Hand-over after the visit to a battery pack plant

The customer builds large battery packs. At the end of the line a person leans over each live pack and plugs in test leads, all shift. They want a wheeled humanoid robot with two arms to take over that station without rebuilding it. We expect to sell 100 a year. It is a premium product: it has to work well before it has to be cheap.

What they need:
- 3 kg in each hand, at a reach of at least 600 mm from the shoulder to the tool flange. The flange must be ISO 9409-1-31.5-4-M5, for their own tools.
- It holds plugs up to 50 mm across. Nothing conductive may come near the terminals.
- It feels a plug seat, and notices if somebody bumps an arm anywhere along its length.
- Packs come at different heights, so the shoulders must rise and sink by at least 200 mm. It also has to lean over a pack.
- Standing tall with its arms down, it stays under 2 m. The base must fit a gap of 700 mm. Mass under 150 kg, for their lift table.
- It moves in any direction, sideways too, at 1 m/s with its arms drawn in. The hall is dry, but one wheel may meet a floor 8 mm out of line with the other three.
- 4 hours on a charge. Their chargers give 48 V.
- A stop button on the robot and a remote one. When power goes, it must keep its posture and its load. Afterwards one person must be able to free somebody caught by an arm.

Our shop mills, turns, grinds, cuts and bends sheet, welds, prints plastics and paints. Suppliers nearby cast, forge, mould, extrude, cut gears and assemble electronics.

**Design reasoning**

**What leaning over a live pack asks**

The worst case for an arm is level and loaded. The load sits 140 mm beyond the flange, 0.80 m from the shoulder: 3 × 9.81 × 0.80 = 24 N m. The arm itself, 11.5 kg at about 0.3 m, adds 34, so a shoulder must hold about 57 N m. Leaning over a pack, some 63 kg of body, arms and load hangs 0.42 m ahead of the ankle: 63 × 9.81 × 0.42 = 260 N m. These loads use a cautious tally of 143 kg; my estimate for the robot is 130 kg.

**One folding leg under the trunk**

A lifting column gives 200 mm of stroke, but leaves the trunk over the base, so leaning needs a further tilt axis. Two walking legs must balance under power, and fall when it goes. One leg with ankle, knee and hip gives height, lean and bow from one kind of drive. Its links are 280 and 300 mm long. With the ankle at 72° and the thigh leaning back 31.5°, the shoulders sink by 280(1 − cos 72°) + 300(1 − cos 31.5°) = 238 mm. The ankle stands 121 mm behind the middle, so the folded knee stays over the base.

**Sideways on a poor floor**

Two driven wheels with castors can't sidestep, and four steered wheels need eight drives. Four 200 mm omni wheels at the corners need four. Their centres are 430 mm apart.

Four rigid wheels would lose contact on an 8 mm error. A spring that gives 8 mm under a wheel's 365 N has a rate of 46 N/mm. Both loaded arms held to one side, 114 N m, would then move the shoulders some 16 mm. So the rear wheels share a rocker that tilts ±1.2°, which covers 430 × tan 1.2° = 9 mm. Disc springs press friction washers on it: two outer screws × two faces × 710 N × 0.08 m × 0.35 = 80 N m. It stays still under small loads and, with the weight near the middle, gives way before a wheel lifts. In the farthest forward lean the rear pair carries only 149 × 9.81 × 95 / 430 = 323 N. On one wheel that gives 323 × 0.215 = 69 N m, too little to turn the rocker, so the other can hang. The farthest leans back and sideways have the same fault.

**Twenty joints that feel**

Motor current behind a 100 to 1 gear hides light contact in friction. A force sensor at the wrist misses a bump on the elbow. Every body and arm joint therefore has a torque sensor at its output, behind a strain wave gear, a frameless motor and a brake that closes without power. Seven axes an arm leave the elbow free to swing clear of the pack.

Five sizes cover the robot. The holding values below are the lower of gear and motor, continuously and at low speed:

- Ankle, size 32: 269 N m against 260. Size 25 holds 118 and fails.
- Ankle roll, size 32: the centre of mass may go 80 mm sideways, so 149 × 9.81 × 0.08 = 117 N m.
- Knee, size 32: with the shank upright it bears the same moment as the ankle, up to 260 N m.
- Hip, size 32: a level bow with both loaded arms out would ask 47.6 × 9.81 × 0.62 = 290 N m. That is a pose for seconds only.
- Waist roll, size 25: 118 against 2 × 57 = 114 N m with both arms to one side and the trunk upright. Leaning that way as well asks more, and is for seconds only. Waist yaw, also size 25, needs the same 114 if the trunk is bowed level.
- Shoulder, two of size 20: 64 against 57. Size 17 holds 35 and fails.
- Upper arm twist and elbow, size 17: 35 against about 27.
- Forearm twist and wrist, three of size 14: 14 against about 11.
- Neck: bought 2 N m servos against 0.6 × 9.81 × 0.1 = 0.6 N m. They have no brake, and without power the head would nod, so a friction ring on each holds 1 N m. That leaves the servos 1 + 0.6 = 1.6 N m to overcome.
- Wheels: 20 N m each push with 4 × 200 × 0.707 = 566 N; 1.5 m/s² needs 224 N.

The leg's gear is a 110 mm component set in our own 124 mm case, with a crossed roller bearing 80 × 96 × 8.

**Links that hold a drive from both sides**

A one-sided bracket would put the whole lean on the gear's bearing. The leg's drives stand in forks 144 mm wide inside, with a 6808 bearing on the far side. The shoulder's second axis has the same arrangement with a 6806. Leg and arm links are of 7075; steel in the same sections would weigh 2.8 times as much. The chest is a box of plates, 6 to 9 mm thick, round three drives.

At 100 robots a year I mill the links from solid. Castings would need a tool for each shape and still need their seats machined. That asks for inside corners a cutter can reach and few set-ups. Motor shafts are turned and ground from 42CrMo4. The covers come in more than thirty shapes, so they are printed in PA12 and painted, mostly with 2.2 mm walls and M3 screws.

**A heavy, low base**

Two 8 mm plates of S235 and their uprights locate each other by tabs and slots and are plug-welded. Steel is cheap to weld here, and its weight lies low. Bent 5052 sheet closes the octagon.

The safety controller stops a lean when the centre of mass is 120 mm before or behind the middle. That leaves 215 − 120 = 95 mm to the wheels' line. At 0.58 m height the base tips at 9.81 × 95 / 580 = 1.6 m/s². Wherever it tips below 2.5 m/s² the wheels creep at 0.2 m/s, but only while the rocker can still turn.

**Hands for live terminals**

A bought parallel gripper opens 56 mm and grips with 140 N. Its fingers are milled from PA6 and reach 36 mm beyond the steel jaws. Bare steel would be too near a terminal there. The jaws shut to 1 mm apart, which leaves no room for covers between them, so outside their track and the fingers' seats they get insulating paint, 0.3 mm on each. The gripper's case gets the same paint, but none within 2 mm of the track, where the fingers pass 0.1 mm above it. Plugs of PA6, bedded in silicone, close the wells of the fingers' screws. The wrist camera's case is plastic. The nearest bare metal is then the jaws' track with its edges, 66 mm behind the fingertips.

**Power, leads and stopping**

A 48 V, 26 Ah pack stores 1,248 Wh, or 312 W for 4 hours. Computers, sensors and fans take about 110 W of that.

Leads run through the joints. The leg's 19 mm bores take three side by side, 14 mm in all, and these part at couplers in shank, thigh and chest. The arm's 10 mm bore takes its 4 mm lead, but not a 7 mm camera lead beside it. The wrist cameras' leads therefore hang outside in sleeves.

Either stop has the drives ramp down, then opens two contactors in series and closes the brakes. The leg's hold 3 × 160 = 480 N m, the shoulder's 0.6 × 160 = 96. A sprung key switch lets one arm brake at a time be pulsed open. Fixed in the base's rear, it would be out of reach of whoever lifts the arm. It is therefore in a hand grip, on a self-winding reel with 2.5 m of lead; the way round the base to an outstretched arm is about 2 m.

**Building and service**

Modules are built on the bench, and get their caps once they are in their links and plugged in. The frame is welded, then takes rocker, electrics, ankle, skirts, deck and wheels. Shank and thigh are split lengthwise: each left half is screwed to its drives and takes the leads, and the right half closes it. Trunk and head follow, then the arms, built from the hand inward. The battery slides out forward once the front skirt is off.

**Check against the brief**

- Load, 3 kg a hand: met standing and at low speed. At full speed shoulder and wrist are rated 52 and 10 N m, below the 57 and 11 of a level arm, so there it must move slowly. The same holds for leg and waist in far leans.
- Reach: met, 662 mm.
- Tool flange: met in its four M5 threads on 31.5 mm and its 20 mm recess, missed in the pin hole. That is drawn 5.03 mm wide and must be reamed to 5 H7, at most 5.012.
- Plugs of 50 mm: met, 56 mm.
- Insulation: missed at the gripper's case and jaws. A knock can chip their paint, so they need covers as well. On the case, plain ones 2 mm thick strike the waist when the upper arm twists inward. A shape that clears it has to be worked out. The jaws have room for covers at their ends and sides. Between them only paint fits, so it has to be looked over before each shift. That can't stay the only guard: fingertips 2 mm thicker would leave 5 mm between the shut jaws, enough for 2 mm covers, and still open 52 mm. The rest is to be tested at the packs' voltage, also for the bare track 66 mm behind the fingertips.
- Feeling a plug or a bump: to be tested.
- Shoulder travel: met, 238 mm.
- Leaning over a pack: not shown. The ankle's 269 N m against 260 rests on estimated masses, and the reach past the base within the tipping limits must be worked out for the packs' depth and height, which the buyer has yet to give. A level bow with both loaded arms out is possible only for seconds.
- Height: met, about 1.80 m.
- Base: met, 624 mm wide over the screw heads, and about 650 mm long over the key's reel and the spare cable coiled on the rear deck.
- Mass: 130 kg estimated, to be weighed; the 143 kg tally would leave only 7 kg, so 150 isn't proven until then.
- Speed: met, 1.57 m/s in the slowest direction, as long as the robot isn't leaning.
- Floor: met with the weight near the middle, 9 mm; missed in the farthest leans, where one wheel can hang. Wherever a lean can hold the rocker fast, the safety controller keeps the wheels braked, which costs the creeping at 0.2 m/s. The rocker's friction must be measured to set that limit.
- 48 V: pack and socket are made for it, but 13 lithium cells, usual in such a pack, fill only at 54.6 V. What the chargers give at the end of a charge is to be asked of the buyer. Four hours: to be tested.
- Stops and freeing a person: to be tested. Leg and waist brakes can't be released by the key, so the arm's own joints must be enough, also with the trunk bowed. One person holds the key's switch on its lead and lifts the arm. With a flat battery that needs a supply in the charging socket, and always the control computer. A release that needs neither isn't in the model yet and must be worked out.
- Posture without power: met. Brakes hold the leg with 480 N m against 290, the waist with 3 × 120 = 360 against 114, the shoulders with 96 against 57 and the other arm joints with 0.6 × 100 = 60 against 27, and friction rings the neck, with 1 N m against 0.6. The grippers have brakes too, but of unknown force, so keeping the load is to be tested with 3 kg.
- Cost: not costed.

Weak spots, all still open: ankle, knee and both waist drives have only 3 to 4% in hand. Once the parts are weighed, the controller must limit the leans to what these drives hold when warm. The outer sleeves swing out to about half a metre from the middle and can snag, so leaning over a pack without loose leads is missed. They must go: 1.6 mm coaxial leads like the head's fit the arm's bore, 4 + 1.6 = 5.6 mm, and the leg's, 14 + 2 × 1.6 = 17.2 mm. Still to be worked out are wrist cameras in plastic cases with such a lead, leg couplers with three coaxial contacts, and the leads' way past each joint's board. How long they bear the arm's twist of 170° each way is to be tested. A twisted forearm meets the upper arm from 135° of elbow bend, so the controller must stop it short of that. A 3 kg load moves the tool by an estimated 3 mm, still to be measured.

**Before it leans over a live pack**

The model that follows still has the outer sleeves, and no covers on the grippers' cases and jaws. It isn't released until leads through the joints have taken the sleeves' place, cases and jaws are covered, the rocker's friction has been measured, the lean has been worked out for the buyer's packs, and an arm can be freed without battery or computer.

design.py (build123d, millimetres) builds the pieces and their assembly, and ends with product, the parts list, where each made piece names the folder of its shop programs. Its other words: bodies: what moves as one, the first standing still; joins: how the copies of a body hold; joints: a tree, each at 0 in the pose drawn; stops: copies that meet at the end of a range; couples: gears, screws, belts and cables; cables: drawn only; order: each copy with the way it comes from, and how far; show: about six seconds of the product at work; yearly: how many are made in a year; spec: the ratings, loads, sizes and flows of such a product; drives: what moves each axis; tools: tool points with their payload. Part 1 of 5:

FILE: design.py
"""Moz1: a two-armed humanoid on one folding leg and four omni wheels. It faces -x; its left side is -y."""

import math
from bisect import bisect
from collections import defaultdict, namedtuple
from dataclasses import dataclass
from functools import cache
from itertools import accumulate

from build123d import *


# ---------------------------------------------------------------- skeleton
ANKLE_X, ROLL_Z = 121, 279  # the ankle's roll axis lies in the deck
ANKLE_RISE, SHANK, THIGH = 135, 280, 300
PELVIS_RISE, WAIST_RISE = 128, 86
SHOULDER_Y, SHOULDER_Z = 228, 244  # from the waist's output face
UPPER_ARM, FOREARM, WRIST, FLANGE = 280, 250, 74, 58
NECK_X, NECK_Z = 21, 298  # foot of the neck's yaw servo
HEAD_Z, PIVOT_X, PIVOT_Z = 410, -11, -50  # the head's pitch axis: above the waist, and in the head's own coordinates
HEAD_LEAN = 17  # of the helmet's rim, with the head level

LEG_POSE = {"ankle": 72, "knee": 103.5, "hip": 31.5}
ARM_POSE = {"left": (-22, 31, 9, 94, 33, 23, 7), "right": (-42, 28, 3, 113, 46, -6, 26)}
HEAD_POSE = 25
LEG_RANGE = {"ankle roll": (-20, 20), "ankle": (0, 85), "knee": (0, 150), "hip": (-30, 100), "waist roll": (-25, 25), "waist yaw": (-90, 90)}
ARM_RANGE = ((-170, 170), (-15, 170), (-170, 170), (0, 140), (-170, 170), (-60, 60), (-80, 80))  # a twisted forearm meets the upper arm from 135
NECK_RANGE, HEAD_RANGE = 80, 35

# ---------------------------------------------------------------- fits and fasteners
SLIP, PRESS, HUB_PRESS, BOND = 0.04, 0.02, 0.03, 0.06  # on the diameter
RING_PRESS, RING_SLIP = 0.01, 0.02  # a bearing is pressed on its shaft, and slides into its housing
END_PLAY = 0.3  # behind a floating bearing
LEAD = 0.5  # lead-in chamfer
SEAM, GAP = 0.5, 2  # between shells: fixed, running
WALL = 2.2  # of the shells
SEAT = 3  # plastic under a shell screw's head
CORNER = 10  # inside corners that the large cutter leaves
PITCH = {3: 0.5, 4: 0.7, 5: 0.8, 6: 1, 8: 1.25, 10: 1.5}
CLEAR = {3: 3.4, 4: 4.5, 5: 5.5, 6: 6.6, 8: 9}
HEAD = {3: 5.5, 4: 7, 5: 8.5, 6: 10, 8: 13}  # ISO 4762; those in joints and links are of class 12.9
KEY = {3: 2.5, 4: 3, 5: 4, 6: 5, 8: 6}
UP = (Align.CENTER, Align.CENTER, Align.MIN)
X, Y, Z = Vector(1, 0, 0), Vector(0, 1, 0), Vector(0, 0, 1)


# ---------------------------------------------------------------- joint modules
@dataclass(frozen=True)
class Tail:
    """What the modules of one family share behind the motor: bearings, brake, encoders, board and cap."""
    name: str
    tube: tuple  # cable tube: outside, bore
    bush: tuple  # outside, length
    bearing: tuple  # name, bore, outside, width
    seal: tuple  # outside, width
    journal: float  # under wave generator and brake hub
    rear_wall: float
    od: float
    pcd: float
    brake: tuple  # diameter, length, N m
    room: float  # over the board
    window: float  # for the harness
    lead: tuple  # the motor's: diameter, its hole, radius of its socket
    track: float  # inner radius of the motor encoder's track, where its chip stands
    rings: tuple  # outside diameters of the encoder rings: the motor's, the output's
    poles: int  # of the motor's ring


@dataclass(frozen=True)
class Module:
    """A joint module about z. It seats on z = 0, with its output above and its motor below."""
    size: int
    ratio: int
    torque: tuple  # rated, peak, N m
    grams: int  # of the reducer
    od: float
    ring: float  # length of the reducer's fixed ring
    mount: tuple  # bolt circle, thread, count, screw length
    wall: float  # of the link under the mounting screws
    out: tuple  # the reducer's output: diameter, height, bolt circle, screw length, count
    teeth_d: float
    rim: float  # the torque sensor's
    hub: tuple  # diameter, height, bolt circle, thread, count
    spigot: float
    dowel: float
    flange: float
    motor: tuple  # outside, stack, length, stator bore, rotor bore, N m, grams
    tail: Tail
    cup: bool = False  # a component set in a case of our own, where the others are hollow units

    pilot = property(lambda s: s.out[0] + 4)
    face = property(lambda s: s.out[1] + s.hub[1])  # the output face
    body_d = property(lambda s: s.motor[0] + 7)
    front = property(lambda s: -s.ring - s.flange)  # the housing's mouth
    roof = property(lambda s: s.front - STEP)  # of the motor's room
    floor = property(lambda s: s.roof - s.motor[2] - 2)
    stack = property(lambda s: s.floor + 1 + (s.motor[2] - s.motor[1]) / 2)  # the stator's shoulder
    back = property(lambda s: s.floor - s.tail.rear_wall)
    board = property(lambda s: s.back - BOARD_AT)
    end = property(lambda s: s.board - BOARD_T - s.tail.room)  # the lid over the board
    nose = property(lambda s: s.roof + s.tail.bearing[3] + s.tail.seal[1] + 10.5 if s.cup else s.out[1] - 2.5)  # of the motor shaft


STEP, SPIGOT_H, BOARD_T, BRAKE_FLANGE, STANDOFF, CAP_WALL = 1.5, 3, 1.6, 2, 18, 1.4
BOARD_AT = BRAKE_FLANGE + STANDOFF  # behind the housing
ARM_TAIL = Tail("arm", (12, 10), (14, 6), ("6803", 17, 26, 5), (23, 3), 16.5, 8, 57, 48, (40, 9, 0.6), 8.2, 10, (3.2, 5.5, 24), 17.5, (40.5, 22), 10)
BODY_TAIL = Tail("body", (22, 19), (25, 10), ("6806", 30, 42, 7), (37, 4), 29, 9, 84, 74, (64, 11, 3), 9, 18, (5, 8, 37), 28, (63, 38), 20)
# Rated torque is the gear's at full speed. Slowly or standing, the gears bear 14, 51, 64, 140 and 281 N m on end, and the motors give 17, 35, 84, 118 and 269.
M14 = Module(14, 100, (10, 36), 330, 70, 17, (64, 3, 6, 30), 5, (50, 6.5, 44, 10, 6), 35.6, 4, (28, 8, 22, 3, 8), 16, 3, 3, (50, 8, 16, 35, 26, 0.25, 105), ARM_TAIL)
M17 = Module(17, 100, (31, 70), 480, 80, 19, (74, 3, 6, 35), 6, (60, 7.5, 54, 10, 8), 43.2, 4.5, (36, 8.5, 28, 4, 8), 18, 3, 4, (60, 10, 19, 43, 33, 0.5, 175), ARM_TAIL)
M20 = Module(20, 160, (52, 120), 640, 90, 20, (84, 3, 8, 35), 6, (70, 8.5, 62, 10, 12), 50.8, 5, (44, 9.5, 34, 5, 8), 20, 4, 4, (70, 10, 19, 51, 40, 0.75, 240), ARM_TAIL)
M25 = Module(25, 120, (87, 217), 1150, 110, 24, (102, 4, 8, 45), 9, (85, 10, 77, 12, 12), 63.5, 6, (58, 11, 46, 6, 8), 30, 5, 5, (85, 13, 25, 63, 51, 1.4, 410), BODY_TAIL)
M32 = Module(32, 160, (178, 484), 890, 124, 37.8, (114, 5, 8, 30), 12, (100, 15, 91, 12, 12), 81.3, 6.2, (70, 11.5, 58, 6, 10), 30, 6, 5, (100, 15, 27, 76, 62, 2.4, 630), BODY_TAIL, True)
MODULES = (M14, M17, M20, M25, M32)
# The leg's reducer is the size 32 cup component set, high-torque series: its circular spline and the boss of its flexspline
SPLINE_D, SPLINE_W, SPLINE_PCD, SPLINE_SCREWS = 110, 14, 100, 12
SPLINE_NOTCH = 10  # for its screws' heads, in the front flange's rim
BOSS_D, BOSS_BORE, BOSS_T, BOSS_PCD, BOSS_SCREWS = 52, 26, 3.2, 40, 8
CLAMP_T, CLAMP_EDGE = 7, 0.5  # the ring under the boss's screws, and the radius of its edge, as the gear's maker prescribes
CROSSED, CROSSED_Z, CROSSED_FIT, SQUEEZE = ("8008", 80, 96, 8), -0.7, 0.01, 0.03  # the crossed roller bearing of its output: on an h5 seat in an H6 bore, with both rings clamped
RETAINER_T, RETAINER_LIP, PRESSER_Z, PRESSER_BORE, PRESSER_PCD, PRESSER_SCREW = 5, 1.3, (-2, 1), 57.2, 68, 12
CASE_PCD, CASE_SCREWS, CASE_END, CASE_SLIP = 117, 8, M32.roof - 2.2, 0.12
POCKET_W, SPOKE_ANGLE, WEB = 4, 14, 1  # the torque sensor's four spokes lie between four blind pockets
GAUGE, GAUGE_ANGLES, LEAD_GROOVE = (3, 6, 0.2), (0, 90, 180, 270), 3  # one in each pocket, wired as a full bridge in which bending cancels
IDLER, SHOULDER_IDLER = ("6808", 40, 52, 7), BODY_TAIL.bearing  # far bearings of the leg's forks, and of the shoulders'
SHOULDER_IDLER_PCD, SHOULDER_IDLER_SCREW, SHOULDER_IDLER_ROOM, SHOULDER_IDLER_LIP = 68, 20, 59, 82
IDLER_PCD, IDLER_SCREW, IDLER_ROOM, REGISTER_D, REGISTER_H = 97, 30, 86, 104, 3

# ---------------------------------------------------------------- base
BASE_HALF, BASE_FLAT = 310, 104  # half across the flats, half a short side
CORNER_AT = (BASE_HALF + BASE_FLAT) / math.sqrt(2)  # of the long faces, from the middle
CORNER_HALF = (BASE_HALF - BASE_FLAT) / math.sqrt(2)
DECK_Z, BEVEL_IN, BEVEL_ANGLE = 300, 15, 50
SKIRT_TOP = DECK_Z - BEVEL_IN * math.tan(math.radians(BEVEL_ANGLE))
SKIRT_BOTTOM = 44
SHEET, BEND_R = 2, 2
CHANNEL_HALF, CHANNEL_Z = 92, 277
FLOOR_Z, PLATE_T, TOP_Z = 48, 8, 150  # undersides of the frame's two plates
WHEEL_D, WHEEL_AT, WHEEL_W, ROLLERS = 200, 304, 46, 8
ARCH_HALF, ARCH_TOP = 106, 206
BRACKET_AT, BRACKET_HALF = 252, 60  # outer face of a wheel's bracket
TAB_W, TAB_H, TAB_PLAY = 24, 6, 0.2  # the frame's uprights stand in slots of both plates, and are plug-welded there
ROCKER_X, ROCKER_Z, ROCKER_TILT, GUIDE_Y = 236, (59, 144), 1.2, 80  # the rear wheels' beam
PIVOT_L, THRUST_D, PRESSURE_WASHER = 20, 32, (28, 2)  # the shoulder screws' length, and the washers on them
DISC_SPRING, DISC_SPRINGS = (25, 12.2, 0.9, 1.6), 5  # DIN 2093 B: outside, bore, thickness, free height
PIVOT_D, THRUST_T, GUIDE_SLOT, BULKHEAD_HALF, KEEL_X = 12, 2, (22, 13), 100, (-230, 200)
DRIVE_D, DRIVE_L, DRIVE_FLANGE, DRIVE_PCD, DRIVE_OUT = 68, 150, 86, 78, 22
GRILLE_D, GRILLE_Z, FAN, FAN_T, FAN_HOLES = 128, 158, 120, 25, 105
HOOD_X, HOOD_FOOT = (-306, 24), 20
LIDAR_X, LIDAR_HOLES = -240, (36, 48)
WELL_END = 216  # of the opening for the ankle
DECK_SCREW_AT = 50

# ---------------------------------------------------------------- leg and trunk
FORK_IN, FORK_OUT = 72, 90  # faces of the leg's forks
HUB_FLOOR = 7  # under the output screws of a fork
EYE_R, SHANK_WAIST, SHANK_EDGE = 64, 34, 4
CAP_D, CAP_T, CAP_PCD, CAP_SCREWS, RECESS_D = 106, 3, 97, 12, 88
GROOVE_W, GROOVE_DEEP, GROOVE_FROM = 19, 13.5, 32  # the cable's way along a fork
# End stops of the leg: a lug on each fork runs over the module's screws, between two lugs on the barrel
STOP_BORE, FORK_LUG, BARREL_LUG = 106, (60, 16, 8.5), (62, 12, 12.5)  # radius, degrees, height
STOP_LUGS = {"ankle roll": (180, 1), "ankle": (160, 1), "knee": (15, 1), "hip": (147.5, -1)}  # the fork's: degrees from the link's top, and the way that it moves in the barrel
BARREL_WALL = 4
PEDESTAL_T, PEDESTAL_R, PEDESTAL_HALF, PEDESTAL_FOOT, PEDESTAL_BOLT = 20, 42, 75, 22, 63
THIGH_SIDE, THIGH_BEAM, THIGH_END, HIP_R = 56, (-42, 20), 226, 42
WAIST_FACE, WAIST_T, WAIST_HALF = 58, 15, 34
WAIST_BACK, WAIST_SINK = 21, 11  # the bracket's upright is thicker, and its screws are sunk
CHEST_HALF, CHEST_T = 32, 8  # between the chest's two plates, and their thickness
CHEST_BOARD, CHEST_BOARD_X, CHEST_BOARD_HOLES = (50, 100), 6, (40, 90)  # under the neck plate
# The leg's harness parts at three couplers, in shank, thigh and chest
COUPLER, COUPLER_SCREWS, COUPLER_GRIP = (32, 36, 22), [(-12.5, 0), (12.5, 0)], 15
SHANK_COUPLER_Z, THIGH_COUPLER_Z, THIGH_FLOOR, CHEST_BRIDGE_Z = 122, 168, 48, 199

# ---------------------------------------------------------------- arm: -y is its outer side, -x its front
SHOULDER_FACE, SHOULDER_T, SHOULDER_HALF = 70, 16, 23  # axis 1's output, from the middle of the shoulder
SHOULDER_BARREL = 50, 14, 4  # round the reducer of axis 2: radius, depth, and how far it laps the ring
YOKE_FACE, YOKE_DROP, YOKE_T, YOKE_HALF = 52, 70, 12.5, 25  # outputs of axes 2 and 3
ELBOW_FACE, SPINE_T, SPINE_HALF = 43, 8, 19
ELBOW_DROP, ELBOW_T, ELBOW_HALF = 96, 12, 25  # axis 5's output, below the elbow
WRIST_FACE, WRIST_T, WRIST_HALF, WRIST_BARREL = 40, 7, 16, 31
HAND_HALF, HAND_T = 20, 8
RING_PAD, SPINE_BACK, NECK_BACK = 4, 3, 5  # what a link is thicker at a module's ring, and the upper arm on its outer side and over the elbow
ELBOW_EYE_T, WRIST_EYE_T = 17, 11  # under the output screws of axes 4 and 6
CHEEK_FACE, CHEEK_T, CHEEK_EYE, CHEEK_JOINT = 54.5, 10, 27, 34  # the front side of the shoulder's fork, and where it meets the yoke
SHOULDER_R, ELBOW_R, WRIST_R = 55, 46, 39  # barrels and caps
SHOULDER_NECK = 98  # where the shoulder leaves the chest
TOOL_PCD, TOOL_RECESS, TOOL_PIN = 31.5, 20, 5  # ISO 9409-1-31.5-4-M5
TOOL_D, TOOL_T = 60, 10
GRIPPER, GRIPPER_HOLES = (62, 56, 74), (47, 22)
JAW_W, JAW_H, JAW_STROKE, SLIDE_HALF = 22, 30, 28, 29  # the pads meet at the end of the stroke
PINION_D, PINION_L = 10, 20  # between the jaws' racks
PINION_TURN = round(math.degrees(2 * JAW_STROKE / PINION_D), 1)
FINGER_L, FINGER_W, FINGER_T, FINGER_AT = 66, 24, 14, 36
FINGER_SCREWS, WASHER = (8, 24), (4.3, 9, 0.8)  # along the jaw; ISO 7089 M4
FINGER_SINK = 9.6, 8, 3  # the well of a finger's screw: diameter, depth, and thickness of its plug
GRIP_PAD = (1.5, 22, 15)
WRIST_CAMERA, CAMERA_PLATE, CAMERA_AT, CAMERA_TILT = (68, 26, 22), (74, 32, 4), (86, 84), 35

# ---------------------------------------------------------------- neck and head
SERVO_D, SERVO_L, SERVO_OUT, SERVO_PCD, HORN_D, HORN_PCD = 40, 28, 3, 28, 30, 22
FRICTION_RING = HORN_D, SERVO_D - 2, SERVO_OUT - 0.5  # it stands on the servo's case and grips the horn
NECK_T, NECK_HALF, NECK_Y, NECK_EYE, NAPE_HALF, NAPE_L = 5, 15, 15, 18, 6, 38
FACE_X, FACE_Z, FACE_HALF = -49, (26, 80), 37  # the head frame's front wall
CAMERA, CAMERA_Z, CAMERA_HOLES = (90, 25, 25), 63, 45
NOTCH, NOTCH_R = (-101, 63), 19
VENT, VENT_AT, VENT_PITCH = (12, 2), (-60, -20), 6  # three slits in each cheek

# ---------------------------------------------------------------- skin: rows of z, x0, x1, y0, y1 and fullness
THIGH_ROWS = [(38, -62, 52, -69, 69, 5), (75, -58, 38, -69, 69, 4), (115, -57, 34, -72, 72, 3.6), (160, -60, 40, -83, 83, 3.8), (205, -64, 50, -94, 94, 4.8),
              (255, -68, 62, -94, 94, 5), (300, -69, 69, -94, 94, 5), (330, -62, 62, -93, 93, 5), (350, -48, 48, -90, 90, 5), (363, -29, 29, -80, 80, 5), (369, -12, 12, -66, 66, 5)]
WAIST_ROWS = [(-34, -88, 88, -64, 64, 4), (-10, -93, 93, -75, 75, 4), (20, -93, 94, -79, 79, 3.6), (55, -84, 92, -77, 77, 3.4), (87, -68, 86, -70, 70, 3.4)]
CHEST_ROWS = [(3, -90, 92, -96, 96, 2.8), (60, -93, 98, -108, 108, 2.8), (130, -96, 103, -130, 130, 2.8), (195, -97, 106, -155, 155, 3.1), (244, -90, 107, -160, 160, 3.2), (282, -74, 104, -159, 159, 3.1),
              (302, -57, 98, -155, 155, 3), (319, -43, 88, -108, 108, 2.3), (338, -33, 77, -59, 59, 2), (362, -22, 62, -41, 41, 2), (392, -10, 52, -34, 34, 2), (428, -11, 55, -35, 35, 2)]
KNEE_COVER_Z, COLLAR_Z = 80, 272
HEAD_ROWS = [(-32, -97, 53, -55, 55, 2.2), (-2, -104, 67, -68, 68, 2.2), (28, -109, 76, -77, 77, 2.2), (137, -108, 78, -80, 80, 2.1)]
HEAD_DOME, VISOR_SEAM = 72, ((-46, -40), (-27, 50), (-31, 145))
UPPER_ARM_ROWS = [(-72, -48, 51, -56, 48, 2.6), (-95, -47, 56, -59, 47, 2.7), (-130, -45, 59, -60, 45, 2.8), (-170, -37, 58, -60, 42, 2.9), (-215, -31, 55, -60, 38, 3.4), (-262, -30, 46, -59, 34, 4)]
ELBOW_ROWS = [(-20, -30, 30, -40, 34, 3.6), (-48, -34, 34, -40, 35, 3.4), (-72, -39, 39, -40, 40, 2.7), (-96, -43, 43, -43, 43, 2.2)]
FOREARM_ROWS = [(-98, -43, 43, -50, 44, 2.6), (-120, -43, 43, -52, 45, 2.7), (-155, -39, 39, -52, 42, 2.8), (-188, -33, 33, -52, 44, 2.9), (-215, -28, 28, -52, 50, 3.8), (-240, -27, 27, -52, 52, 4)]
YOKE_ROWS = [(-70, -53, 53, -52, 52, 2.3), (-56, -67, 67, -48, 48, 3), (-38, -72, 72, -43, 43, 3.4), (-12, -73, 73, -40, 40, 4)]
HAND_ROWS = [(-57.5, -42, 42, -31, 31, 3.4), (-46, -52, 52, -31, 31, 4.4), (-30, -54, 54, -30, 30, 5), (-10, -54, 54, -28, 28, 5)]


# ================================================================ features
def polar(radius, angle):
    return radius * math.cos(math.radians(angle)), radius * math.sin(math.radians(angle))


def bolt_circle(pcd, count, start=None):
    """Places on a circle; unless told otherwise, the x axis stays free."""
    return [polar(pcd / 2, 360 * k / count + (180 / count if start is None else start)) for k in range(count)]


def grid(size):
    return [(x * size[0] / 2, y * size[1] / 2) for x in (-1, 1) for y in (-1, 1)]


def chamfered(corners):
    """An outline from corners (u, v); a third number is a chamfer."""
    points = []
    for k, (u, v, *size) in enumerate(corners):
        for other in (corners[k - 1], corners[(k + 1) % len(corners)]) if size else ():
            far = math.dist((u, v), other[:2])
            points.append((u + (other[0] - u) * size[0] / far, v + (other[1] - v) * size[0] / far))
        points += [] if size else [(u, v)]
    return points


def outline(corners, plane=Plane.XY):
    """A sketch from corners (u, v); a third number is a radius."""
    with BuildSketch(plane) as sketch:
        Polygon(*[c[:2] for c in corners], align=None)
        for u, v, *radius in corners:
            if radius:
                fillet(vertices().sort_by_distance((u, v, 0))[0], radius[0])
    return sketch.sketch


def half_section(corners):
    """The sketch of a turned piece, from corners (r, z) or (r, z, chamfer)."""
    return outline(chamfered(corners), Plane.XZ)


def sleeve(bore, outside, z0, z1, edge=0):
    """The corners of a plain ring."""
    return [(d / 2, z, *([edge] if edge and d else [])) for d, z in ((bore, z0), (outside, z0), (outside, z1), (bore, z1))]


def turned(corners):
    with BuildPart() as piece:
        revolve(half_section(corners), axis=Axis.Z)
    return piece.part


def keyhole(radius, half, length, plane):
    """A round eye at the plane's origin with a tail along its x, blended where they meet."""
    with BuildSketch(plane) as sketch:
        Circle(radius)
        Rectangle(length, 2 * half, align=(Align.MIN, Align.CENTER))
        if radius > half:
            fillet([v for v in vertices() if 0 < v.X < radius and abs(abs(v.Y) - half) < 0.01], CORNER)
    return sketch.sketch


def blended(radius, corners, plane):
    """A circle and a polygon, with a radius wherever they meet."""
    with BuildSketch(plane) as sketch:
        Circle(radius)
        add(outline(corners if Face(Wire.make_polygon([c[:2] for c in corners])).normal_at().Z > 0 else corners[::-1]))
        fillet([v for v in vertices() if abs(math.hypot(v.X, v.Y) - radius) < 0.01 and abs(v.Y) > 1], CORNER)
    return sketch.sketch


def rod(at, along, d, length):
    return Solid.make_cylinder(d / 2, length, Plane(at, z_dir=along))


def block(x, y, z):
    """A box between pairs of coordinates."""
    return Solid.make_box(abs(x[1] - x[0]), abs(y[1] - y[0]), abs(z[1] - z[0]), Plane((min(x), min(y), min(z))))


# kind: drill, tap or ream (through); blind tap, blind ream; sink (flat bottom); countersink (d is the screw's)
Bore = namedtuple("Bore", "at along d depth kind")


def bores(plane, places, d, depth, kind="drill"):
    """Holes that go down from a plane."""
    return [Bore(plane.from_local_coords((*p, 0)), -plane.z_dir, d, depth, kind) for p in places]


def drilled_depth(bore):
    return bore.depth + {"blind tap": 1.6 * PITCH.get(bore.d, 0), "blind ream": 0.6}.get(bore.kind, 0)


@cache
def bore_shape(d, depth, kind):
    r, low = d / 2, drilled_depth(Bore(0, 0, d, depth, kind))
    corners = [(0, 0), (r, 0), (r, depth), (0, depth)]
    if kind.startswith("blind"):
        core = r - (PITCH[d] / 2 if kind == "blind tap" else 0.1)
        corners[3:] = [(core, depth), (core, low), (0, low + 0.6 * core)]
    if kind == "countersink":
        corners[1:3] = [(1.12 * d, 0), (CLEAR[d] / 2, 1.12 * d - CLEAR[d] / 2), (CLEAR[d] / 2, depth)]
    return turned(corners).solid()


def drill(holes):
    """Cuts holes from the piece that is being built."""
    add([bore_shape(h.d, h.depth, h.kind).moved(Plane(h.at, z_dir=h.along).location) for h in holes], mode=Mode.SUBTRACT)


def thread_in(m, grip):
    """The depth to tap for a screw that enters so far."""
    return grip + 1.6 * PITCH[m]


# ---------------------------------------------------------------- lofts
def section(z, x0, x1, y0, y1, n):
    """A closed outline at height z. n: 2 an ellipse, 3 full, 6 nearly square."""
    def point(angle):
        c, s = polar(1, angle)
        return Vector((x0 + x1 + (x1 - x0) * math.copysign(abs(c) ** (2 / n), c)) / 2, (y0 + y1 + (y1 - y0) * math.copysign(abs(s) ** (2 / n), s)) / 2, z)

    fine = [point(k / 4) for k in range(1441)]
    run = [0, *accumulate((b - a).length for a, b in zip(fine, fine[1:]))]
    spots = [(bisect(run, s := run[-1] * (k + 0.5) / 28) - 1, s) for k in range(28)]
    points = [fine[i] + (fine[i + 1] - fine[i]) * ((s - run[i]) / (run[i + 1] - run[i])) for i, s in spots]
    return Wire([Edge.make_spline(points[3:] + points[:3], periodic=True, parameters=list(range(29)))])


def even(rows):
    """Rows at even steps, on curves that pass through the given ones and never overshoot them."""
    steps = [math.hypot(b[0] - a[0], max(abs(v - u) for u, v in zip(a[1:5], b[1:5]))) for a, b in zip(rows, rows[1:])]
    rates = [[(v - u) / h for u, v in zip(a, b)] for a, b, h in zip(rows, rows[1:], steps)]
    slopes = [rates[0], *([2 * p * q / (p + q) if p * q > 0 else 0 for p, q in zip(a, b)] for a, b in zip(rates, rates[1:])), rates[-1]]
    out, count = [], min(max(round(sum(steps) / 14), 7), 32)
    for i in range(count):
        s, k = i * sum(steps) / (count - 1), 0
        while k < len(steps) - 1 and s > steps[k]:
            s, k = s - steps[k], k + 1
        t, h = s / steps[k], steps[k]
        out.append([(1 + 2 * t) * (1 - t) ** 2 * a + t * (1 - t) ** 2 * h * p + t * t * (3 - 2 * t) * b + t * t * (t - 1) * h * q for a, b, p, q in zip(rows[k], rows[k + 1], slopes[k], slopes[k + 1])])
    return out


def skin(rows, wall=0.0, dome=0):
    """A smooth solid along z through the rows. With a wall: the room inside it, which runs out of its open ends. dome: closes the top over that depth."""
    rows = sorted(rows)
    if dome:
        z, x0, x1, y0, y1, n = rows[-1]
        x, half = (x0 + x1) / 2, (x1 - x0) / 2 - wall
        crown = [(z - dome + (dome - wall) * math.sqrt(1 - f * f), x - half * f, x + half * f, (y0 + wall) * f, (y1 - wall) * f, n) for f in (1, 0.98, 0.93, 0.87, 0.8, 0.7, 0.6, 0.5, 0.4, 0.3, 0.2, 0.08)]
        rows = even([(r[0] - bool(wall), r[1] + wall, r[2] - wall, r[3] + wall, r[4] - wall, r[5]) for r in rows[:-1]] + crown)
    else:
        rows = even(rows)
        if wall:
            near = [(rows[max(k - 1, 0)], rows[min(k + 1, len(rows) - 1)]) for k in range(len(rows))]
            rows = [[r[0], *(r[i] + wall * min(math.hypot(1, (b[i] - a[i]) / (b[0] - a[0])), 3.5) * (1 if i % 2 else -1) for i in range(1, 5)), r[5]] for r, (a, b) in zip(rows, near)]
            rows[0][0] -= 0.3
            rows[-1][0] += 0.3
    return Solid.make_loft([section(*r) for r in rows])


@cache
def hollow(name):
    """The outer body of a lofted shell, and the room in it."""
    rows, dome = {"thigh": (THIGH_ROWS, 0), "waist": (WAIST_ROWS, 0), "chest": (CHEST_ROWS, 0), "head": (HEAD_ROWS, HEAD_DOME), "upper arm": (UPPER_ARM_ROWS, 0),
                  "elbow": (ELBOW_ROWS, 0), "forearm": (FOREARM_ROWS, 0), "yoke": (YOKE_ROWS, 0), "hand": (HAND_ROWS, 0)}[name]
    return skin(rows, 0, dome), skin(rows, WALL, dome)


# A shell stands on posts: (a place on the link, the way out, the link's thickness if the thread goes through)
def post_holes(posts):
    return [Bore(Vector(at), -way, 3, through or thread_in(3, 5), "tap" if through else "blind tap") for at, way, through in posts]


def shell(outer, room, keep, posts, openings=(), bosses=()):
    """The part of a hollow body that lies in keep, with a counterbored boss down to each post."""
    columns = [rod(at, way, 9.4, 200) for at, way, _ in posts] + list(bosses)
    with BuildPart() as piece:
        add(outer)
        add(keep, mode=Mode.INTERSECT)
        add(room.cut(*columns) if columns else room, mode=Mode.SUBTRACT)
        for opening in openings:
            add(opening, mode=Mode.SUBTRACT)
        for at, way, _ in posts:
            add([rod(Vector(at) - way, way, CLEAR[3], SEAT + 2), rod(Vector(at) + way * SEAT, way, 6.2, 200)], mode=Mode.SUBTRACT)
    return piece.part


def side(way, at=0):
    """All that lies on one side of a seam."""
    return block((-1000, 1000), (-1000, 1000), (at + SEAM / 2, 1000)).moved(Plane((0, 0, 0), z_dir=way).location)


def mirrored(piece, plane):
    with BuildPart() as other:
        add(piece)
        mirror(about=plane, mode=Mode.REPLACE)
    return other.part


# ================================================================ joint modules
IDLER_BOLTS, SHOULDER_IDLER_BOLTS = bolt_circle(IDLER_PCD, 6, 0), bolt_circle(SHOULDER_IDLER_PCD, 4)


def housing_flange(m):
    """Its front and rear faces."""
    front = CASE_END if m.cup else m.front
    return front, front - (7 if m.cup else 2 * m.mount[1] + 1)


def housing_section(m):
    """The rear bearing floats in it. The leg's has a spigot for the gear case, and a register for the idler cover."""
    outside, low = m.tail.bearing[2] + RING_SLIP, m.floor - m.tail.bearing[3] - END_PLAY
    bore, (front, flange), shoulder = m.motor[0] / 2, housing_flange(m), m.tail.bearing[2] / 2 - 1.2
    register, spigot, rim = (REGISTER_D - SLIP) / 2, (SPLINE_D - SLIP) / 2, m.back - REGISTER_H
    rear = [(IDLER_ROOM / 2, m.back), (IDLER_ROOM / 2, rim), (register, rim, LEAD), (register, m.back), (m.body_d / 2, m.back)] if m.cup else [(m.body_d / 2, m.back, LEAD)]
    mouth = [(spigot, front), (spigot, m.roof - 0.2, LEAD), (bore + BOND / 2, m.roof - 0.2, LEAD)] if m.cup else [(bore + BOND / 2, front, LEAD)]
    return [(shoulder, m.back, LEAD), *rear, (m.body_d / 2, flange), (m.od / 2, flange, LEAD), (m.od / 2, front, LEAD), *mouth,
            (bore + BOND / 2, m.stack), (bore - 1, m.stack), (bore - 1, m.floor), (outside / 2, m.floor, LEAD), (outside / 2, low), (shoulder, low)]


BRAKE_LEAD, GAUGE_LEAD = 215, {"arm": 145, "body": -35}  # angles on the drive board


def winding_radius(m):
    """Where the motor's lead leaves the winding."""
    return min(max(m.tail.lead[2], m.motor[3] / 2 + 2.2), m.motor[0] / 2 - 4)


def tie_places(m):
    """Of the screws that hold a module together, and keep its mounting holes in line, before it is in a link."""
    return bolt_circle(CASE_PCD, CASE_SCREWS) if m.cup else bolt_circle(m.mount[0], 2, 0)


def housing_holes(m):
    pcd, thread, count, _ = m.mount
    (front, flange), rear, lead = housing_flange(m), Plane((0, 0, m.back), x_dir=X, z_dir=-Z), winding_radius(m)
    holes = bores(Plane.XY.offset(front), tie_places(m), CLEAR[4 if m.cup else 3], front - flange)
    holes += bores(rear, bolt_circle(m.tail.pcd, 3, 0), 3, thread_in(3, 4.5), "blind tap")
    holes += bores(rear, [(1.3 * (lead > m.tail.lead[2]) - lead, 0)], m.tail.lead[1], m.tail.rear_wall)
    if m is M20:
        holes += bores(rear, SHOULDER_IDLER_BOLTS, 3, thread_in(3, 4.5), "blind tap")
    if m.cup:
        return holes + bores(rear.offset(REGISTER_H), IDLER_BOLTS, 4, thread_in(4, 6.5), "blind tap")
    return holes + bores(Plane.XY.offset(front), bolt_circle(pcd, count), thread, front - flange, "tap")


def make_housing(m):
    with BuildPart() as housing:
        revolve(half_section(housing_section(m)), axis=Axis.Z)
        drill(housing_holes(m))
    return housing.part


def front_flange_section(m):
    """A spigot on each side centres housing and reducer; the leg's lies in the gear case. The hub holds the front bearing and the lip seal."""
    bore, outside, width = m.tail.bearing[1], m.tail.bearing[2] + RING_SLIP, m.tail.bearing[3]
    seal, seal_w = m.tail.seal
    shoulder, hub, pilot = m.roof + width, m.tail.bearing[2] / 2 + 3, (m.out[0] - SLIP) / 2
    top = shoulder + 1.5 + seal_w
    if m.cup:
        rim = [((SPLINE_D - SLIP) / 2, m.roof, LEAD), ((SPLINE_D - SLIP) / 2, -m.ring, LEAD), (hub, -m.ring)]
    else:
        rim = [(m.motor[0] / 2, m.roof, LEAD), (m.motor[0] / 2, m.front), (m.od / 2, m.front, LEAD), (m.od / 2, -m.ring, LEAD), (pilot, -m.ring), (pilot, STEP - 0.3 - m.ring, 0.3), (hub, STEP - 0.3 - m.ring)]
    return [(outside / 2, m.roof, LEAD), *rim, (hub, top, LEAD), (seal / 2, top, LEAD), (seal / 2, top - seal_w), (bore / 2 + 2.2, top - seal_w), (bore / 2 + 2.2, shoulder), (outside / 2, shoulder)]


SPLINE_BOLTS, BOSS_BOLTS = bolt_circle(SPLINE_PCD, SPLINE_SCREWS), bolt_circle(BOSS_PCD, BOSS_SCREWS)


def front_flange_holes(m):
    if m.cup:
        return bores(Plane((0, 0, m.roof + m.flange), x_dir=X, z_dir=-Z), SPLINE_BOLTS, CLEAR[5], STEP)
    return bores(Plane.XY.offset(-m.ring), bolt_circle(m.mount[0], m.mount[2]), CLEAR[m.mount[1]], m.flange) + bores(Plane.XY.offset(-m.ring), tie_places(m), CLEAR[3], m.flange)


def make_front_flange(m):
    with BuildPart() as flange:
        revolve(half_section(front_flange_section(m)), axis=Axis.Z)
        if m.cup:
            with BuildSketch(Plane.XY.offset(m.roof)):
                with PolarLocations((SPLINE_PCD + SPLINE_NOTCH) / 2, SPLINE_SCREWS, 180 / SPLINE_SCREWS):
                    SlotCenterToCenter(SPLINE_NOTCH, SPLINE_NOTCH)
            extrude(amount=m.flange, mode=Mode.SUBTRACT)
        drill(front_flange_holes(m))
    return flange.part


def shaft_radii(t):
    """Journal, land and bearing seat. The bearings slide over the lands, and the seal runs on the front one."""
    return (t.journal + HUB_PRESS) / 2, (t.bearing[1] - BOND) / 2, (t.bearing[1] + RING_PRESS) / 2


def shaft_section(m):
    """From the tail: encoder and brake, rear bearing, rotor, its collar, front bearing and seal, wave generator."""
    t = m.tail
    (journal, land, seat), shoulder, width = shaft_radii(t), t.bearing[1] / 2 + 1.2, t.bearing[3]
    rotor, collar = (m.motor[4] - BOND) / 2, m.stack + m.motor[1] + 2
    tail, brake, bush = m.board + 4.5, m.back - t.brake[1] - 0.3, t.bush[0] / 2
    return [(bush, tail, 0.3), (journal, tail, 0.3), (journal, brake), (land, brake), (land, m.floor - width), (seat, m.floor - width), (seat, m.floor), (shoulder, m.floor), (shoulder, m.stack - 2),
            (rotor, m.stack - 2, LEAD), (rotor, collar), (rotor + 1.5, collar), (rotor + 1.5, collar + 1.5), (shoulder, collar + 1.5), (shoulder, m.roof), (seat, m.roof),
            (seat, m.roof + width), (land, m.roof + width), (land, m.nose - 8), (journal, m.nose - 8), (journal, m.nose, 0.3), (bush - 0.5, m.nose, 0.3), (bush - 0.5, tail + t.bush[1]), (bush, tail + t.bush[1])]


def make_motor_shaft(m):
    return turned(shaft_section(m))


def sensor_pilot(m):
    return m.hub[0] + 11


def tube_span(m):
    return m.board + 2, m.face - LEAD_GROOVE - 1


def sensor_section(m):
    """The cable tube stops on a lip in its bore, and the grommet on the lip's other side."""
    low, tube, lip, pilot, spigot = m.out[1], m.tail.tube[0] / 2, m.tail.tube[1] / 2, (sensor_pilot(m) - SLIP) / 2, (m.spigot - SLIP) / 2
    return [(tube, low - 1, LEAD), (pilot, low - 1, 0.3), (pilot, low), (m.out[0] / 2, low, LEAD), (m.out[0] / 2, low + m.rim, LEAD), (m.hub[0] / 2, low + m.rim),
            (m.hub[0] / 2, m.face, 0.3), (spigot, m.face), (spigot, m.face + SPIGOT_H, LEAD), (tube, m.face + SPIGOT_H, LEAD), (tube, m.face), (lip, m.face), (lip, tube_span(m)[1]), (tube, tube_span(m)[1])]


def dowel_place(m):
    return -m.hub[2] / 2, 0


def hub_bolts(m):
    """Two places of the circle stay free: one for the dowel, the other for the cables."""
    return [p for p in bolt_circle(m.hub[2], m.hub[4] + 2, 0) if abs(p[1]) > 1]


def rim_bolts(m):
    return bolt_circle(m.out[2], m.out[4])


def sensor_holes(m):
    face, deep = Plane.XY.offset(m.face), m.hub[1] + 1
    return (bores(Plane.XY.offset(m.out[1] + m.rim), rim_bolts(m), CLEAR[m.mount[1]], m.rim + 1)
            + bores(face, hub_bolts(m), m.hub[3], deep, "tap") + bores(face, [dowel_place(m)], m.dowel - PRESS, deep, "ream"))


def pocket_radius(m):
    return (m.hub[0] + POCKET_W) / 2 + 0.5


def pocket_floor(m):
    return m.out[1] - 1 + WEB


def make_torque_sensor(m):
    """The rim is screwed to the reducer and the hub to the next link. The floors of its pockets close the gear's grease room and carry the shear gauges. Links round the hub join these, and their screened lead lies in a groove."""
    with BuildPart() as sensor:
        revolve(half_section(sensor_section(m)), axis=Axis.Z)
        with BuildSketch(Plane.XY.offset(pocket_floor(m))):
            for k in range(4):
                SlotArc(CenterArc((0, 0), pocket_radius(m), 90 * k - 45 + SPOKE_ANGLE, 90 - 2 * SPOKE_ANGLE), POCKET_W)
        extrude(amount=m.rim + 1, mode=Mode.SUBTRACT)
        with Locations((0, 0, m.face - LEAD_GROOVE)):
            Box(m.hub[0], LEAD_GROOVE, LEAD_GROOVE + SPIGOT_H, align=(Align.MIN, Align.CENTER, Align.MIN), mode=Mode.SUBTRACT)
        drill(sensor_holes(m))
    return sensor.part


def make_strain_gauge():
    with BuildPart() as gauge:
        Box(*GAUGE, align=UP)
    return gauge.part


def make_cable_tube(m):
    """Ground: the motor shaft's bush runs on it, and centres it while its glue sets."""
    return turned(sleeve(m.tail.tube[1], m.tail.tube[0] - SLIP, *tube_span(m)))


def tie_threads(m):
    return [] if m.cup else [Bore(Vector(x, y, -m.ring), Z, 3, 8, "tap") for x, y in tie_places(m)]


def make_reducer_ring(m):
    """Of a hollow unit: the fixed ring of its crossed roller bearing, with the hat-shaped flexspline. Of a cup set: the circular spline."""
    out, teeth, low = m.out[0] / 2, m.teeth_d / 2, STEP - m.ring
    with BuildPart() as ring:
        if m.cup:
            revolve(half_section(sleeve(m.teeth_d + 0.4, SPLINE_D - SLIP, -m.ring, SPLINE_W - m.ring, LEAD)), axis=Axis.Z)
            drill(bores(Plane.XY.offset(SPLINE_W - m.ring), SPLINE_BOLTS, CLEAR[5], SPLINE_W))
        else:
            revolve(half_section([(out, -m.ring), (m.od / 2, -m.ring, LEAD), (m.od / 2, 0, LEAD), (m.pilot / 2 - SLIP / 2, 0), (m.pilot / 2 - SLIP / 2, 2.5, LEAD), (out + 0.3, 2.5), (out + 0.3, low + 1),
                                  (teeth, low + 1), (teeth, m.out[1] - 2), (teeth - 0.6, m.out[1] - 2), (teeth - 0.6, low), (out, low)]), axis=Axis.Z)
            drill(bores(Plane.XY, bolt_circle(m.mount[0], m.mount[2]), CLEAR[m.mount[1]], m.ring) + tie_threads(m))
    return ring.part


def reducer_threads(m):
    return bores(Plane.XY.offset(m.out[1]), rim_bolts(m), m.mount[1], m.out[3] - m.rim + (LEAD if m.cup else 2), "tap")


def make_reducer_output(m):
    """Of a hollow unit: the circular spline on the bearing's inner ring. Of a cup set: the flexspline."""
    out, teeth, top, boss = m.out[0] / 2, m.teeth_d / 2, m.out[1], (BOSS_D - SLIP) / 2
    with BuildPart() as output:
        if m.cup:
            revolve(half_section([(teeth - 0.6, 0.6 - m.ring), (teeth, 0.6 - m.ring), (teeth, 0.6 - BOSS_T), (boss, 0.6 - BOSS_T), (boss, 0, 0.3), (BOSS_BORE / 2, 0), (BOSS_BORE / 2, -BOSS_T), (teeth - 0.6, -BOSS_T)]), axis=Axis.Z)
            drill(bores(Plane.XY, BOSS_BOLTS, CLEAR[8], BOSS_T))
        else:
            revolve(half_section([(teeth + 0.2, STEP + 1.3 - m.ring), (out, STEP + 1.3 - m.ring), (out, top, LEAD), (sensor_pilot(m) / 2, top), (sensor_pilot(m) / 2, top - 1.3), (teeth + 0.2, top - 1.3)]), axis=Axis.Z)
            drill(reducer_threads(m))
    return output.part


def make_wave_generator(m):
    """The cup set's has a dished plug, which clears the front flange's hub."""
    if not m.cup:
        return turned(sleeve(m.tail.journal, m.teeth_d - 1.6, m.nose - 8, m.nose, 0.3))
    bore, race, dish, low, high = m.tail.journal / 2, m.teeth_d / 2 - 0.8, m.tail.bearing[2] / 2 + 6, 1 - m.ring, SPLINE_W - 1 - m.ring
    return turned([(bore, m.nose - 8, 0.3), (dish, m.nose - 8), (dish, low), (race, low, 0.3), (race, high, 0.3), (bore + 5, high), (bore + 5, m.nose), (bore, m.nose)])


CROSSED_TOP, INNER_GRIP, OUTER_GRIP = CROSSED_Z + CROSSED[3], CROSSED[1] / 2 + 2.5, CROSSED[2] / 2 - 3  # the radii to which its rings are gripped
RETAINER_BOLTS, RETAINER_SINK, PRESSER_BOLTS = bolt_circle(M32.mount[0], M32.mount[2], 0), 3.2, bolt_circle(PRESSER_PCD, 8, 0)


def gear_case_section():
    """Its spigot centres the bearing cap and clamps the bearing's outer ring; circular spline, front flange and housing are centred in its rear bore."""
    m, spigot, nose = M32, (CROSSED[2] - RING_SLIP) / 2, CROSSED_Z + SQUEEZE
    return [(SPLINE_D / 2, CASE_END, LEAD), (m.od / 2, CASE_END, LEAD), (m.od / 2, -RETAINER_T, LEAD), (spigot, -RETAINER_T), (spigot, nose, LEAD), (OUTER_GRIP, nose),
            (OUTER_GRIP, SPLINE_W - m.ring, LEAD), (SPLINE_D / 2, SPLINE_W - m.ring)]


def gear_case_holes():
    (pcd, thread, count, length), face = M32.mount, Plane.XY.offset(-RETAINER_T)
    return (bores(face, bolt_circle(pcd, count), thread, thread_in(thread, length - M32.wall - RETAINER_T), "blind tap") + bores(face, RETAINER_BOLTS, 3, thread_in(3, 6.2), "blind tap")
            + bores(Plane((0, 0, SPLINE_W - M32.ring), x_dir=X, z_dir=-Z), SPLINE_BOLTS, 5, thread_in(5, 9.5), "blind tap")
            + bores(Plane((0, 0, CASE_END), x_dir=X, z_dir=-Z), tie_places(M32), 4, thread_in(4, 9), "blind tap"))


def make_gear_case():
    with BuildPart() as case:
        revolve(half_section(gear_case_section()), axis=Axis.Z)
        drill(gear_case_holes())
    return case.part


def bearing_cap_section():
    """Of steel, so that the outer ring's fit stays as it is when the motor warms the case. The module's mounting screws clamp it too."""
    bore, pilot, top = (CROSSED[2] + RING_SLIP) / 2, (M32.pilot - CASE_SLIP) / 2, CROSSED_TOP + RETAINER_LIP
    return [(bore, -RETAINER_T, LEAD), (M32.od / 2, -RETAINER_T, LEAD), (M32.od / 2, 0, LEAD), (pilot, 0), (pilot, top, LEAD), (OUTER_GRIP, top), (OUTER_GRIP, CROSSED_TOP), (bore, CROSSED_TOP)]


def bearing_cap_holes():
    pcd, thread, count, _ = M32.mount
    return bores(Plane.XY, bolt_circle(pcd, count), CLEAR[thread], RETAINER_T) + bores(Plane.XY, RETAINER_BOLTS, 6, RETAINER_SINK, "sink") + bores(Plane.XY, RETAINER_BOLTS, CLEAR[3], RETAINER_T)


def make_bearing_cap():
    with BuildPart() as cap:
        revolve(half_section(bearing_cap_section()), axis=Axis.Z)
        drill(bearing_cap_holes())
    return cap.part


def presser_section():
    """It clamps the bearing's inner ring against the output flange's shoulder."""
    (low, high), bore, spigot, lip = PRESSER_Z, PRESSER_BORE / 2, CROSSED[1] / 2 - 0.1, CROSSED_Z + SQUEEZE
    return [(bore, low), (INNER_GRIP, low), (INNER_GRIP, lip), (spigot, lip), (spigot, high, 0.3), (bore, high, 0.3)]


def presser_holes():
    return bores(Plane.XY.offset(PRESSER_Z[1]), PRESSER_BOLTS, 3, PRESSER_Z[1] - PRESSER_Z[0], "tap")


def make_bearing_presser():
    with BuildPart() as presser:
        revolve(half_section(presser_section()), axis=Axis.Z)
        drill(presser_holes())
    return presser.part


def clamp_section():
    """It is smaller than the flexspline's boss, and its edge toward the diaphragm is round."""
    bore, rim = BOSS_BORE / 2, BOSS_D / 2 - 0.2
    return [(bore, -BOSS_T - CLAMP_T), (rim, -BOSS_T - CLAMP_T), (rim, -BOSS_T, CLAMP_EDGE), (bore, -BOSS_T)]


def clamp_holes():
    return bores(Plane.XY.offset(-BOSS_T), BOSS_BOLTS, CLEAR[8], CLAMP_T)


def make_flexspline_clamp():
    with BuildPart() as clamp:
        revolve(outline(clamp_section(), Plane.XZ), axis=Axis.Z)
        drill(clamp_holes())
    return clamp.part


def output_flange_section():
    """From the flexspline's boss to the torque sensor's rim, in the crossed roller bearing."""
    m, seat, (low, high), collar, under = M32, (CROSSED[1] - CROSSED_FIT) / 2, PRESSER_Z, PRESSER_BORE / 2 - 0.1, CROSSED_TOP + RETAINER_LIP + 0.6
    return [(BOSS_BORE / 2, 0), (BOSS_D / 2, 0), (BOSS_D / 2, low, LEAD), (collar, low, LEAD), (collar, high), (seat, high, LEAD), (seat, CROSSED_TOP), (INNER_GRIP, CROSSED_TOP), (INNER_GRIP, under), (m.out[0] / 2, under),
            (m.out[0] / 2, m.out[1], LEAD), (sensor_pilot(m) / 2, m.out[1], 0.3), (sensor_pilot(m) / 2, m.out[1] - 1.3), (BOSS_BORE / 2, m.out[1] - 1.3, LEAD)]

def output_flange_holes():
    top = M32.out[1] - 1.3
    floor = Plane.XY.offset(top)
    return (reducer_threads(M32) + bores(floor, BOSS_BOLTS, 8, top, "tap")
            + bores(floor, PRESSER_BOLTS, 6, top - PRESSER_Z[0] - PRESSER_SCREW, "sink") + bores(floor, PRESSER_BOLTS, CLEAR[3], top - PRESSER_Z[1]))


def make_output_flange():
    with BuildPart() as flange:
        revolve(half_section(output_flange_section()), axis=Axis.Z)
        drill(output_flange_holes())
    return flange.part


def make_stator(m):
    outside, stack, length, bore = m.motor[:4]
    low, high, ends, r0, r1 = m.stack, m.stack + stack, (length - stack) / 2, bore / 2 + 1.3, outside / 2 - 1.6
    return turned([(bore / 2, low), (r0, low), (r0, low - ends, 1), (r1, low - ends, 1), (r1, low), (outside / 2, low), (outside / 2, high), (r1, high), (r1, high + ends, 1), (r0, high + ends, 1), (r0, high), (bore / 2, high)])


def make_rotor(m):
    return turned(sleeve(m.motor[4], m.motor[3] - 1.2, m.stack - 2, m.stack + m.motor[1] + 2))


def make_bearing_ring(bearing, outer):
    _, bore, outside, width = bearing
    ridge, seat = (outside - bore) / 10, (outside if outer else bore) / 2
    race = bore / 2 + 2 * ridge + 0.1 * outer
    return turned([(seat, 0, 0.2), (race, 0), (race, width / 2 - ridge), (race + ridge, width / 2), (race, width / 2 + ridge), (race, width), (seat, width, 0.2)])


def make_seal(t):
    bore, (outside, width) = shaft_radii(t)[1], t.seal
    return turned([(bore + 0.8, 0), (outside / 2, 0, 0.3), (outside / 2, width), (outside / 2 - 0.8, width), (outside / 2 - 0.8, 1), (bore + 1.2, 1), (bore + 1, width), (bore, width - 0.6)])


def make_bush(t):
    return turned(sleeve(t.tube[0], t.bush[0], 0, t.bush[1]))


def make_grommet(t):
    """It lines the sensor's mouth, where the cables bend out of the tube."""
    return turned(sleeve(t.tube[1], t.tube[0] - SLIP, 0, SPIGOT_H, 0.3))


# The tail's pieces are built upward from the housing's rear face, and turned over in the module.
def make_brake_magnet(t):
    """Its spigot is centred in the housing. A notch in its flange passes the motor's lead."""
    bore, spigot = t.bearing[1] / 2 + 1, t.bearing[2] / 2 - 1.2 - SLIP / 2
    with BuildPart() as magnet:
        revolve(half_section([(bore, -1.2), (spigot, -1.2, 0.3), (spigot, 0), (t.od / 2, 0), (t.od / 2, BRAKE_FLANGE), (t.brake[0] / 2, BRAKE_FLANGE), (t.brake[0] / 2, t.brake[1], LEAD), (bore, t.brake[1])]), axis=Axis.Z)
        add(block((-t.od, -t.brake[0] / 2 - 0.1), (-t.lead[1] / 2 - 1, t.lead[1] / 2 + 1), (0, BRAKE_FLANGE)), mode=Mode.SUBTRACT)
        drill(bores(Plane.XY.offset(BRAKE_FLANGE), bolt_circle(t.pcd, 3, 0), CLEAR[3], BRAKE_FLANGE))
    return magnet.part


def make_brake_armature(t):
    low, bore = t.brake[1] + 0.3, t.journal / 2
    return turned([(bore, low), (t.brake[0] / 2 - 1, low), (t.brake[0] / 2 - 1, low + 2), (bore + 4, low + 2), (bore + 4, BOARD_AT - 4.5), (bore, BOARD_AT - 4.5)])


def make_motor_encoder_ring(t):
    """On the armature's hub. Its chip faces the track's inner edge, where the field turns in the chip's plane. Its steel wall stands round the output's ring, or under a wider one."""
    low, top, bore, wall, rim = t.brake[1] + 2.3, BOARD_AT - 2.8, t.journal / 2 + 4 + BOND / 2, t.journal / 2 + 5.5, t.rings[0] / 2
    crest = top - 0.6 if t.rings[1] / 2 < bore else BOARD_AT - 4.5
    return turned([(bore, low), (rim, low), (rim, top), (t.track, top), (t.track, low + 1.5), (wall, low + 1.5), (wall, crest), (bore, crest)])


def make_output_encoder_ring(t):
    return turned(sleeve(t.tube[0], t.rings[1], BOARD_AT - 4, BOARD_AT - 2))


def make_standoff():
    with BuildPart() as standoff:
        with BuildSketch():
            RegularPolygon(2.75, 6, major_radius=False, rotation=30)
        extrude(amount=STANDOFF)
        add(rod((0, 0, 0), -Z, 3, 6))
        add(rod((0, 0, STANDOFF), -Z, 3, 7), mode=Mode.SUBTRACT)
    return standoff.part


def board_bore(t):
    return t.tube[1] + 4


PLUG_ANGLE, PLUG_REACH, PLUG_PEG = 60, (11.8, 19.3), (1.7, 2.5, 1.6)  # the arm board's power plugs; their pegs: size, pitch, and offset


def make_drive_board(t):
    with BuildPart() as board:
        with BuildSketch():
            Circle(t.od / 2)
            Circle(board_bore(t) / 2, mode=Mode.SUBTRACT)
            with PolarLocations(t.pcd / 2, 3):
                Circle(1.6, mode=Mode.SUBTRACT)
            for way in (1, -1) * (t is ARM_TAIL):
                with Locations(Rot(0, 0, way * PLUG_ANGLE)), Locations([(reach, way * PLUG_PEG[2]) for reach in PLUG_REACH]), GridLocations(PLUG_PEG[1], 0, 2, 1):
                    Circle(PLUG_PEG[0] / 2, mode=Mode.SUBTRACT)
        extrude(amount=BOARD_T)
    return board.part


HOOK_W, HOOK_T, BARB = 6, 1.8, 0.5


def make_module_cap(t):
    """It goes on when the plugs are in: three sockets stand over the board's screws, and three hooks snap over its edge. The harness leaves by its middle or by a window on either side."""
    r, top, hook, under = t.od / 2, t.room + CAP_WALL, t.od / 2 + 0.1, -BOARD_T - 0.05
    with BuildPart() as cap:
        revolve(half_section([(r - CAP_WALL, 0), (r, 0), (r, top, 0.8), (t.tube[1] / 2 + 3, top), (t.tube[1] / 2 + 3, t.room), (r - CAP_WALL, t.room)]), axis=Axis.Z)
        with BuildSketch():
            with PolarLocations(t.pcd / 2, 3):
                Circle(4.1)
        extrude(amount=t.room)
        Box(t.window, t.od, t.room, align=UP, mode=Mode.SUBTRACT)
        with PolarLocations(t.pcd / 2, 3):
            Cylinder(3, 4, align=UP, mode=Mode.SUBTRACT)
        with PolarLocations(r, 3, 60):
            Box(6, HOOK_W + 2, t.room, align=UP, mode=Mode.SUBTRACT)
        for angle in (60, 180, 300):
            extrude(outline([(r - 3, t.room), (r - 1.2, t.room), (hook, t.room - 1.3), (hook, under), (r - BARB, under - 0.3), (hook + 0.2, under - 2), (hook + HOOK_T, under - 2),
                             (hook + HOOK_T, top - 3), (r, top), (r - 3, top)], Plane.XZ.rotated((0, 0, angle))), amount=HOOK_W / 2, both=True)
    return cap.part


IDLER_FACE = M32.face - 2 * FORK_IN  # the fork's far face, along the module


IDLER_RIM = M32.back - REGISTER_H  # where the cover stands on the housing
IDLER_SEAT = IDLER_RIM + 6.5 - IDLER_SCREW  # of its screws' heads


def idler_section():
    _, bore, _, width = IDLER
    room, stub, way, lip, back = IDLER_ROOM / 2, (bore + RING_PRESS) / 2, 12, M32.back - 0.5, IDLER_FACE + 0.7
    return [(room, IDLER_RIM), (REGISTER_D / 2, IDLER_RIM), (REGISTER_D / 2, lip, 0.3), (M32.body_d / 2, lip), (M32.body_d / 2, back, 1.5), (stub + 1.5, back), (stub + 1.5, IDLER_FACE),
            (stub, IDLER_FACE), (stub, IDLER_FACE - width, LEAD), (way, IDLER_FACE - width, LEAD), (way, M32.end), (room, M32.end)]


def idler_holes():
    top = Plane((0, 0, IDLER_FACE + 0.7), x_dir=X, z_dir=-Z)
    return bores(top, IDLER_BOLTS, 7.5, IDLER_SEAT - top.origin.Z, "sink") + bores(top, IDLER_BOLTS, CLEAR[4], IDLER_RIM - top.origin.Z)


def make_idler_cover():
    """Over the tail of a leg module, on the housing's register: its stub carries the far side of the fork. Two open notches let it go on over the plugged harness."""
    with BuildPart() as cover:
        revolve(half_section(idler_section()), axis=Axis.Z)
        with Locations((0, 0, M32.end)):
            Box(BODY_TAIL.window, 2 * M32.body_d, M32.back - M32.end, align=UP, mode=Mode.SUBTRACT)
        drill(idler_holes())
    return cover.part


SHOULDER_IDLER_FACE, SHOULDER_IDLER_SEAT = M20.face - YOKE_FACE - CHEEK_FACE, M20.back + 4.5 - SHOULDER_IDLER_SCREW


def shoulder_idler_section():
    """Its lip is centred on the outside of the housing."""
    _, bore, _, width = SHOULDER_IDLER
    room, body, lip, stub, way = SHOULDER_IDLER_ROOM / 2, M20.body_d / 2, SHOULDER_IDLER_LIP / 2, (bore + RING_PRESS) / 2, 8
    mouth, face = M20.back + REGISTER_H, SHOULDER_IDLER_FACE
    return [(room, M20.back), (body + SLIP / 2, M20.back), (body + SLIP / 2, mouth, LEAD), (lip, mouth, LEAD), (lip, M20.back - REGISTER_H, LEAD), (body, M20.back - REGISTER_H), (body, face + 0.7, 1.5),
            (stub + 1.5, face + 0.7), (stub + 1.5, face), (stub, face), (stub, face - width, LEAD), (way, face - width, LEAD), (way, M20.end), (room, M20.end)]


def shoulder_idler_holes():
    top = Plane((0, 0, SHOULDER_IDLER_FACE + 0.7), x_dir=X, z_dir=-Z)
    return bores(top, SHOULDER_IDLER_BOLTS, 6, SHOULDER_IDLER_SEAT - top.origin.Z, "sink") + bores(Plane.XY.offset(M20.back), SHOULDER_IDLER_BOLTS, CLEAR[3], M20.back - SHOULDER_IDLER_SEAT)


def make_shoulder_idler():
    """The same over the tail of axis 2, for the front side of the shoulder's fork."""
    with BuildPart() as cover:
        revolve(half_section(shoulder_idler_section()), axis=Axis.Z)
        with Locations((0, 0, M20.end)):
            Box(ARM_TAIL.window, 2 * M20.body_d, M20.floor - M20.end, align=UP, mode=Mode.SUBTRACT)
        drill(shoulder_idler_holes())
    return cover.part


# ---------------------------------------------------------------- where a module meets a link
def seat_holes(m, seat):
    """seat: the link's face that the module is screwed against, looking the way of the output."""
    return bores(seat.offset(m.wall), bolt_circle(m.mount[0], m.mount[2]), CLEAR[m.mount[1]], m.wall)


def pilot_bore(m, seat, barrel=0):
    """The H7 pilot through the link's wall, and the bore of a barrel behind it."""
    r, wide = m.pilot / 2, m.od / 2 + 0.25
    mouth = [(wide, 0), (wide, LEAD - barrel), (wide + LEAD, -barrel), (0, -barrel)] if barrel else [(0, 0)]
    return turned([(0, m.wall), (r, m.wall), (r, LEAD), (r + LEAD, 0), *mouth]).moved(seat.location)


def pad_holes(m, seat):
    return bores(seat.offset(m.wall + RING_PAD), bolt_circle(m.mount[0], m.mount[2]), 6, RING_PAD, "sink")


def ring_pad(m, seat, toward, half, length):
    """Thickens a bracket's ring and its neck; the module's screws are sunk in it."""
    with BuildPart() as pad:
        with BuildSketch(Plane(seat.offset(m.wall).origin, x_dir=toward, z_dir=seat.z_dir)):
            add(keyhole(m.od / 2 + 1.5, half, length, Plane.XY))
            Circle(m.pilot / 2, mode=Mode.SUBTRACT)
        extrude(amount=RING_PAD)
    return pad.part


def hub_holes(m, face, thick):
    """face: the link's face on the module's output, looking into the link."""
    top = face.offset(thick)
    return bores(top, hub_bolts(m), CLEAR[m.hub[3]], thick) + bores(top, [dowel_place(m)], m.dowel + 0.03, thick, "ream")


def spigot_bore(m, face, thick):
    return turned([(0, 0), (m.spigot / 2 + LEAD, 0), (m.spigot / 2, LEAD), (m.spigot / 2, thick), (0, thick)]).moved(face.location)
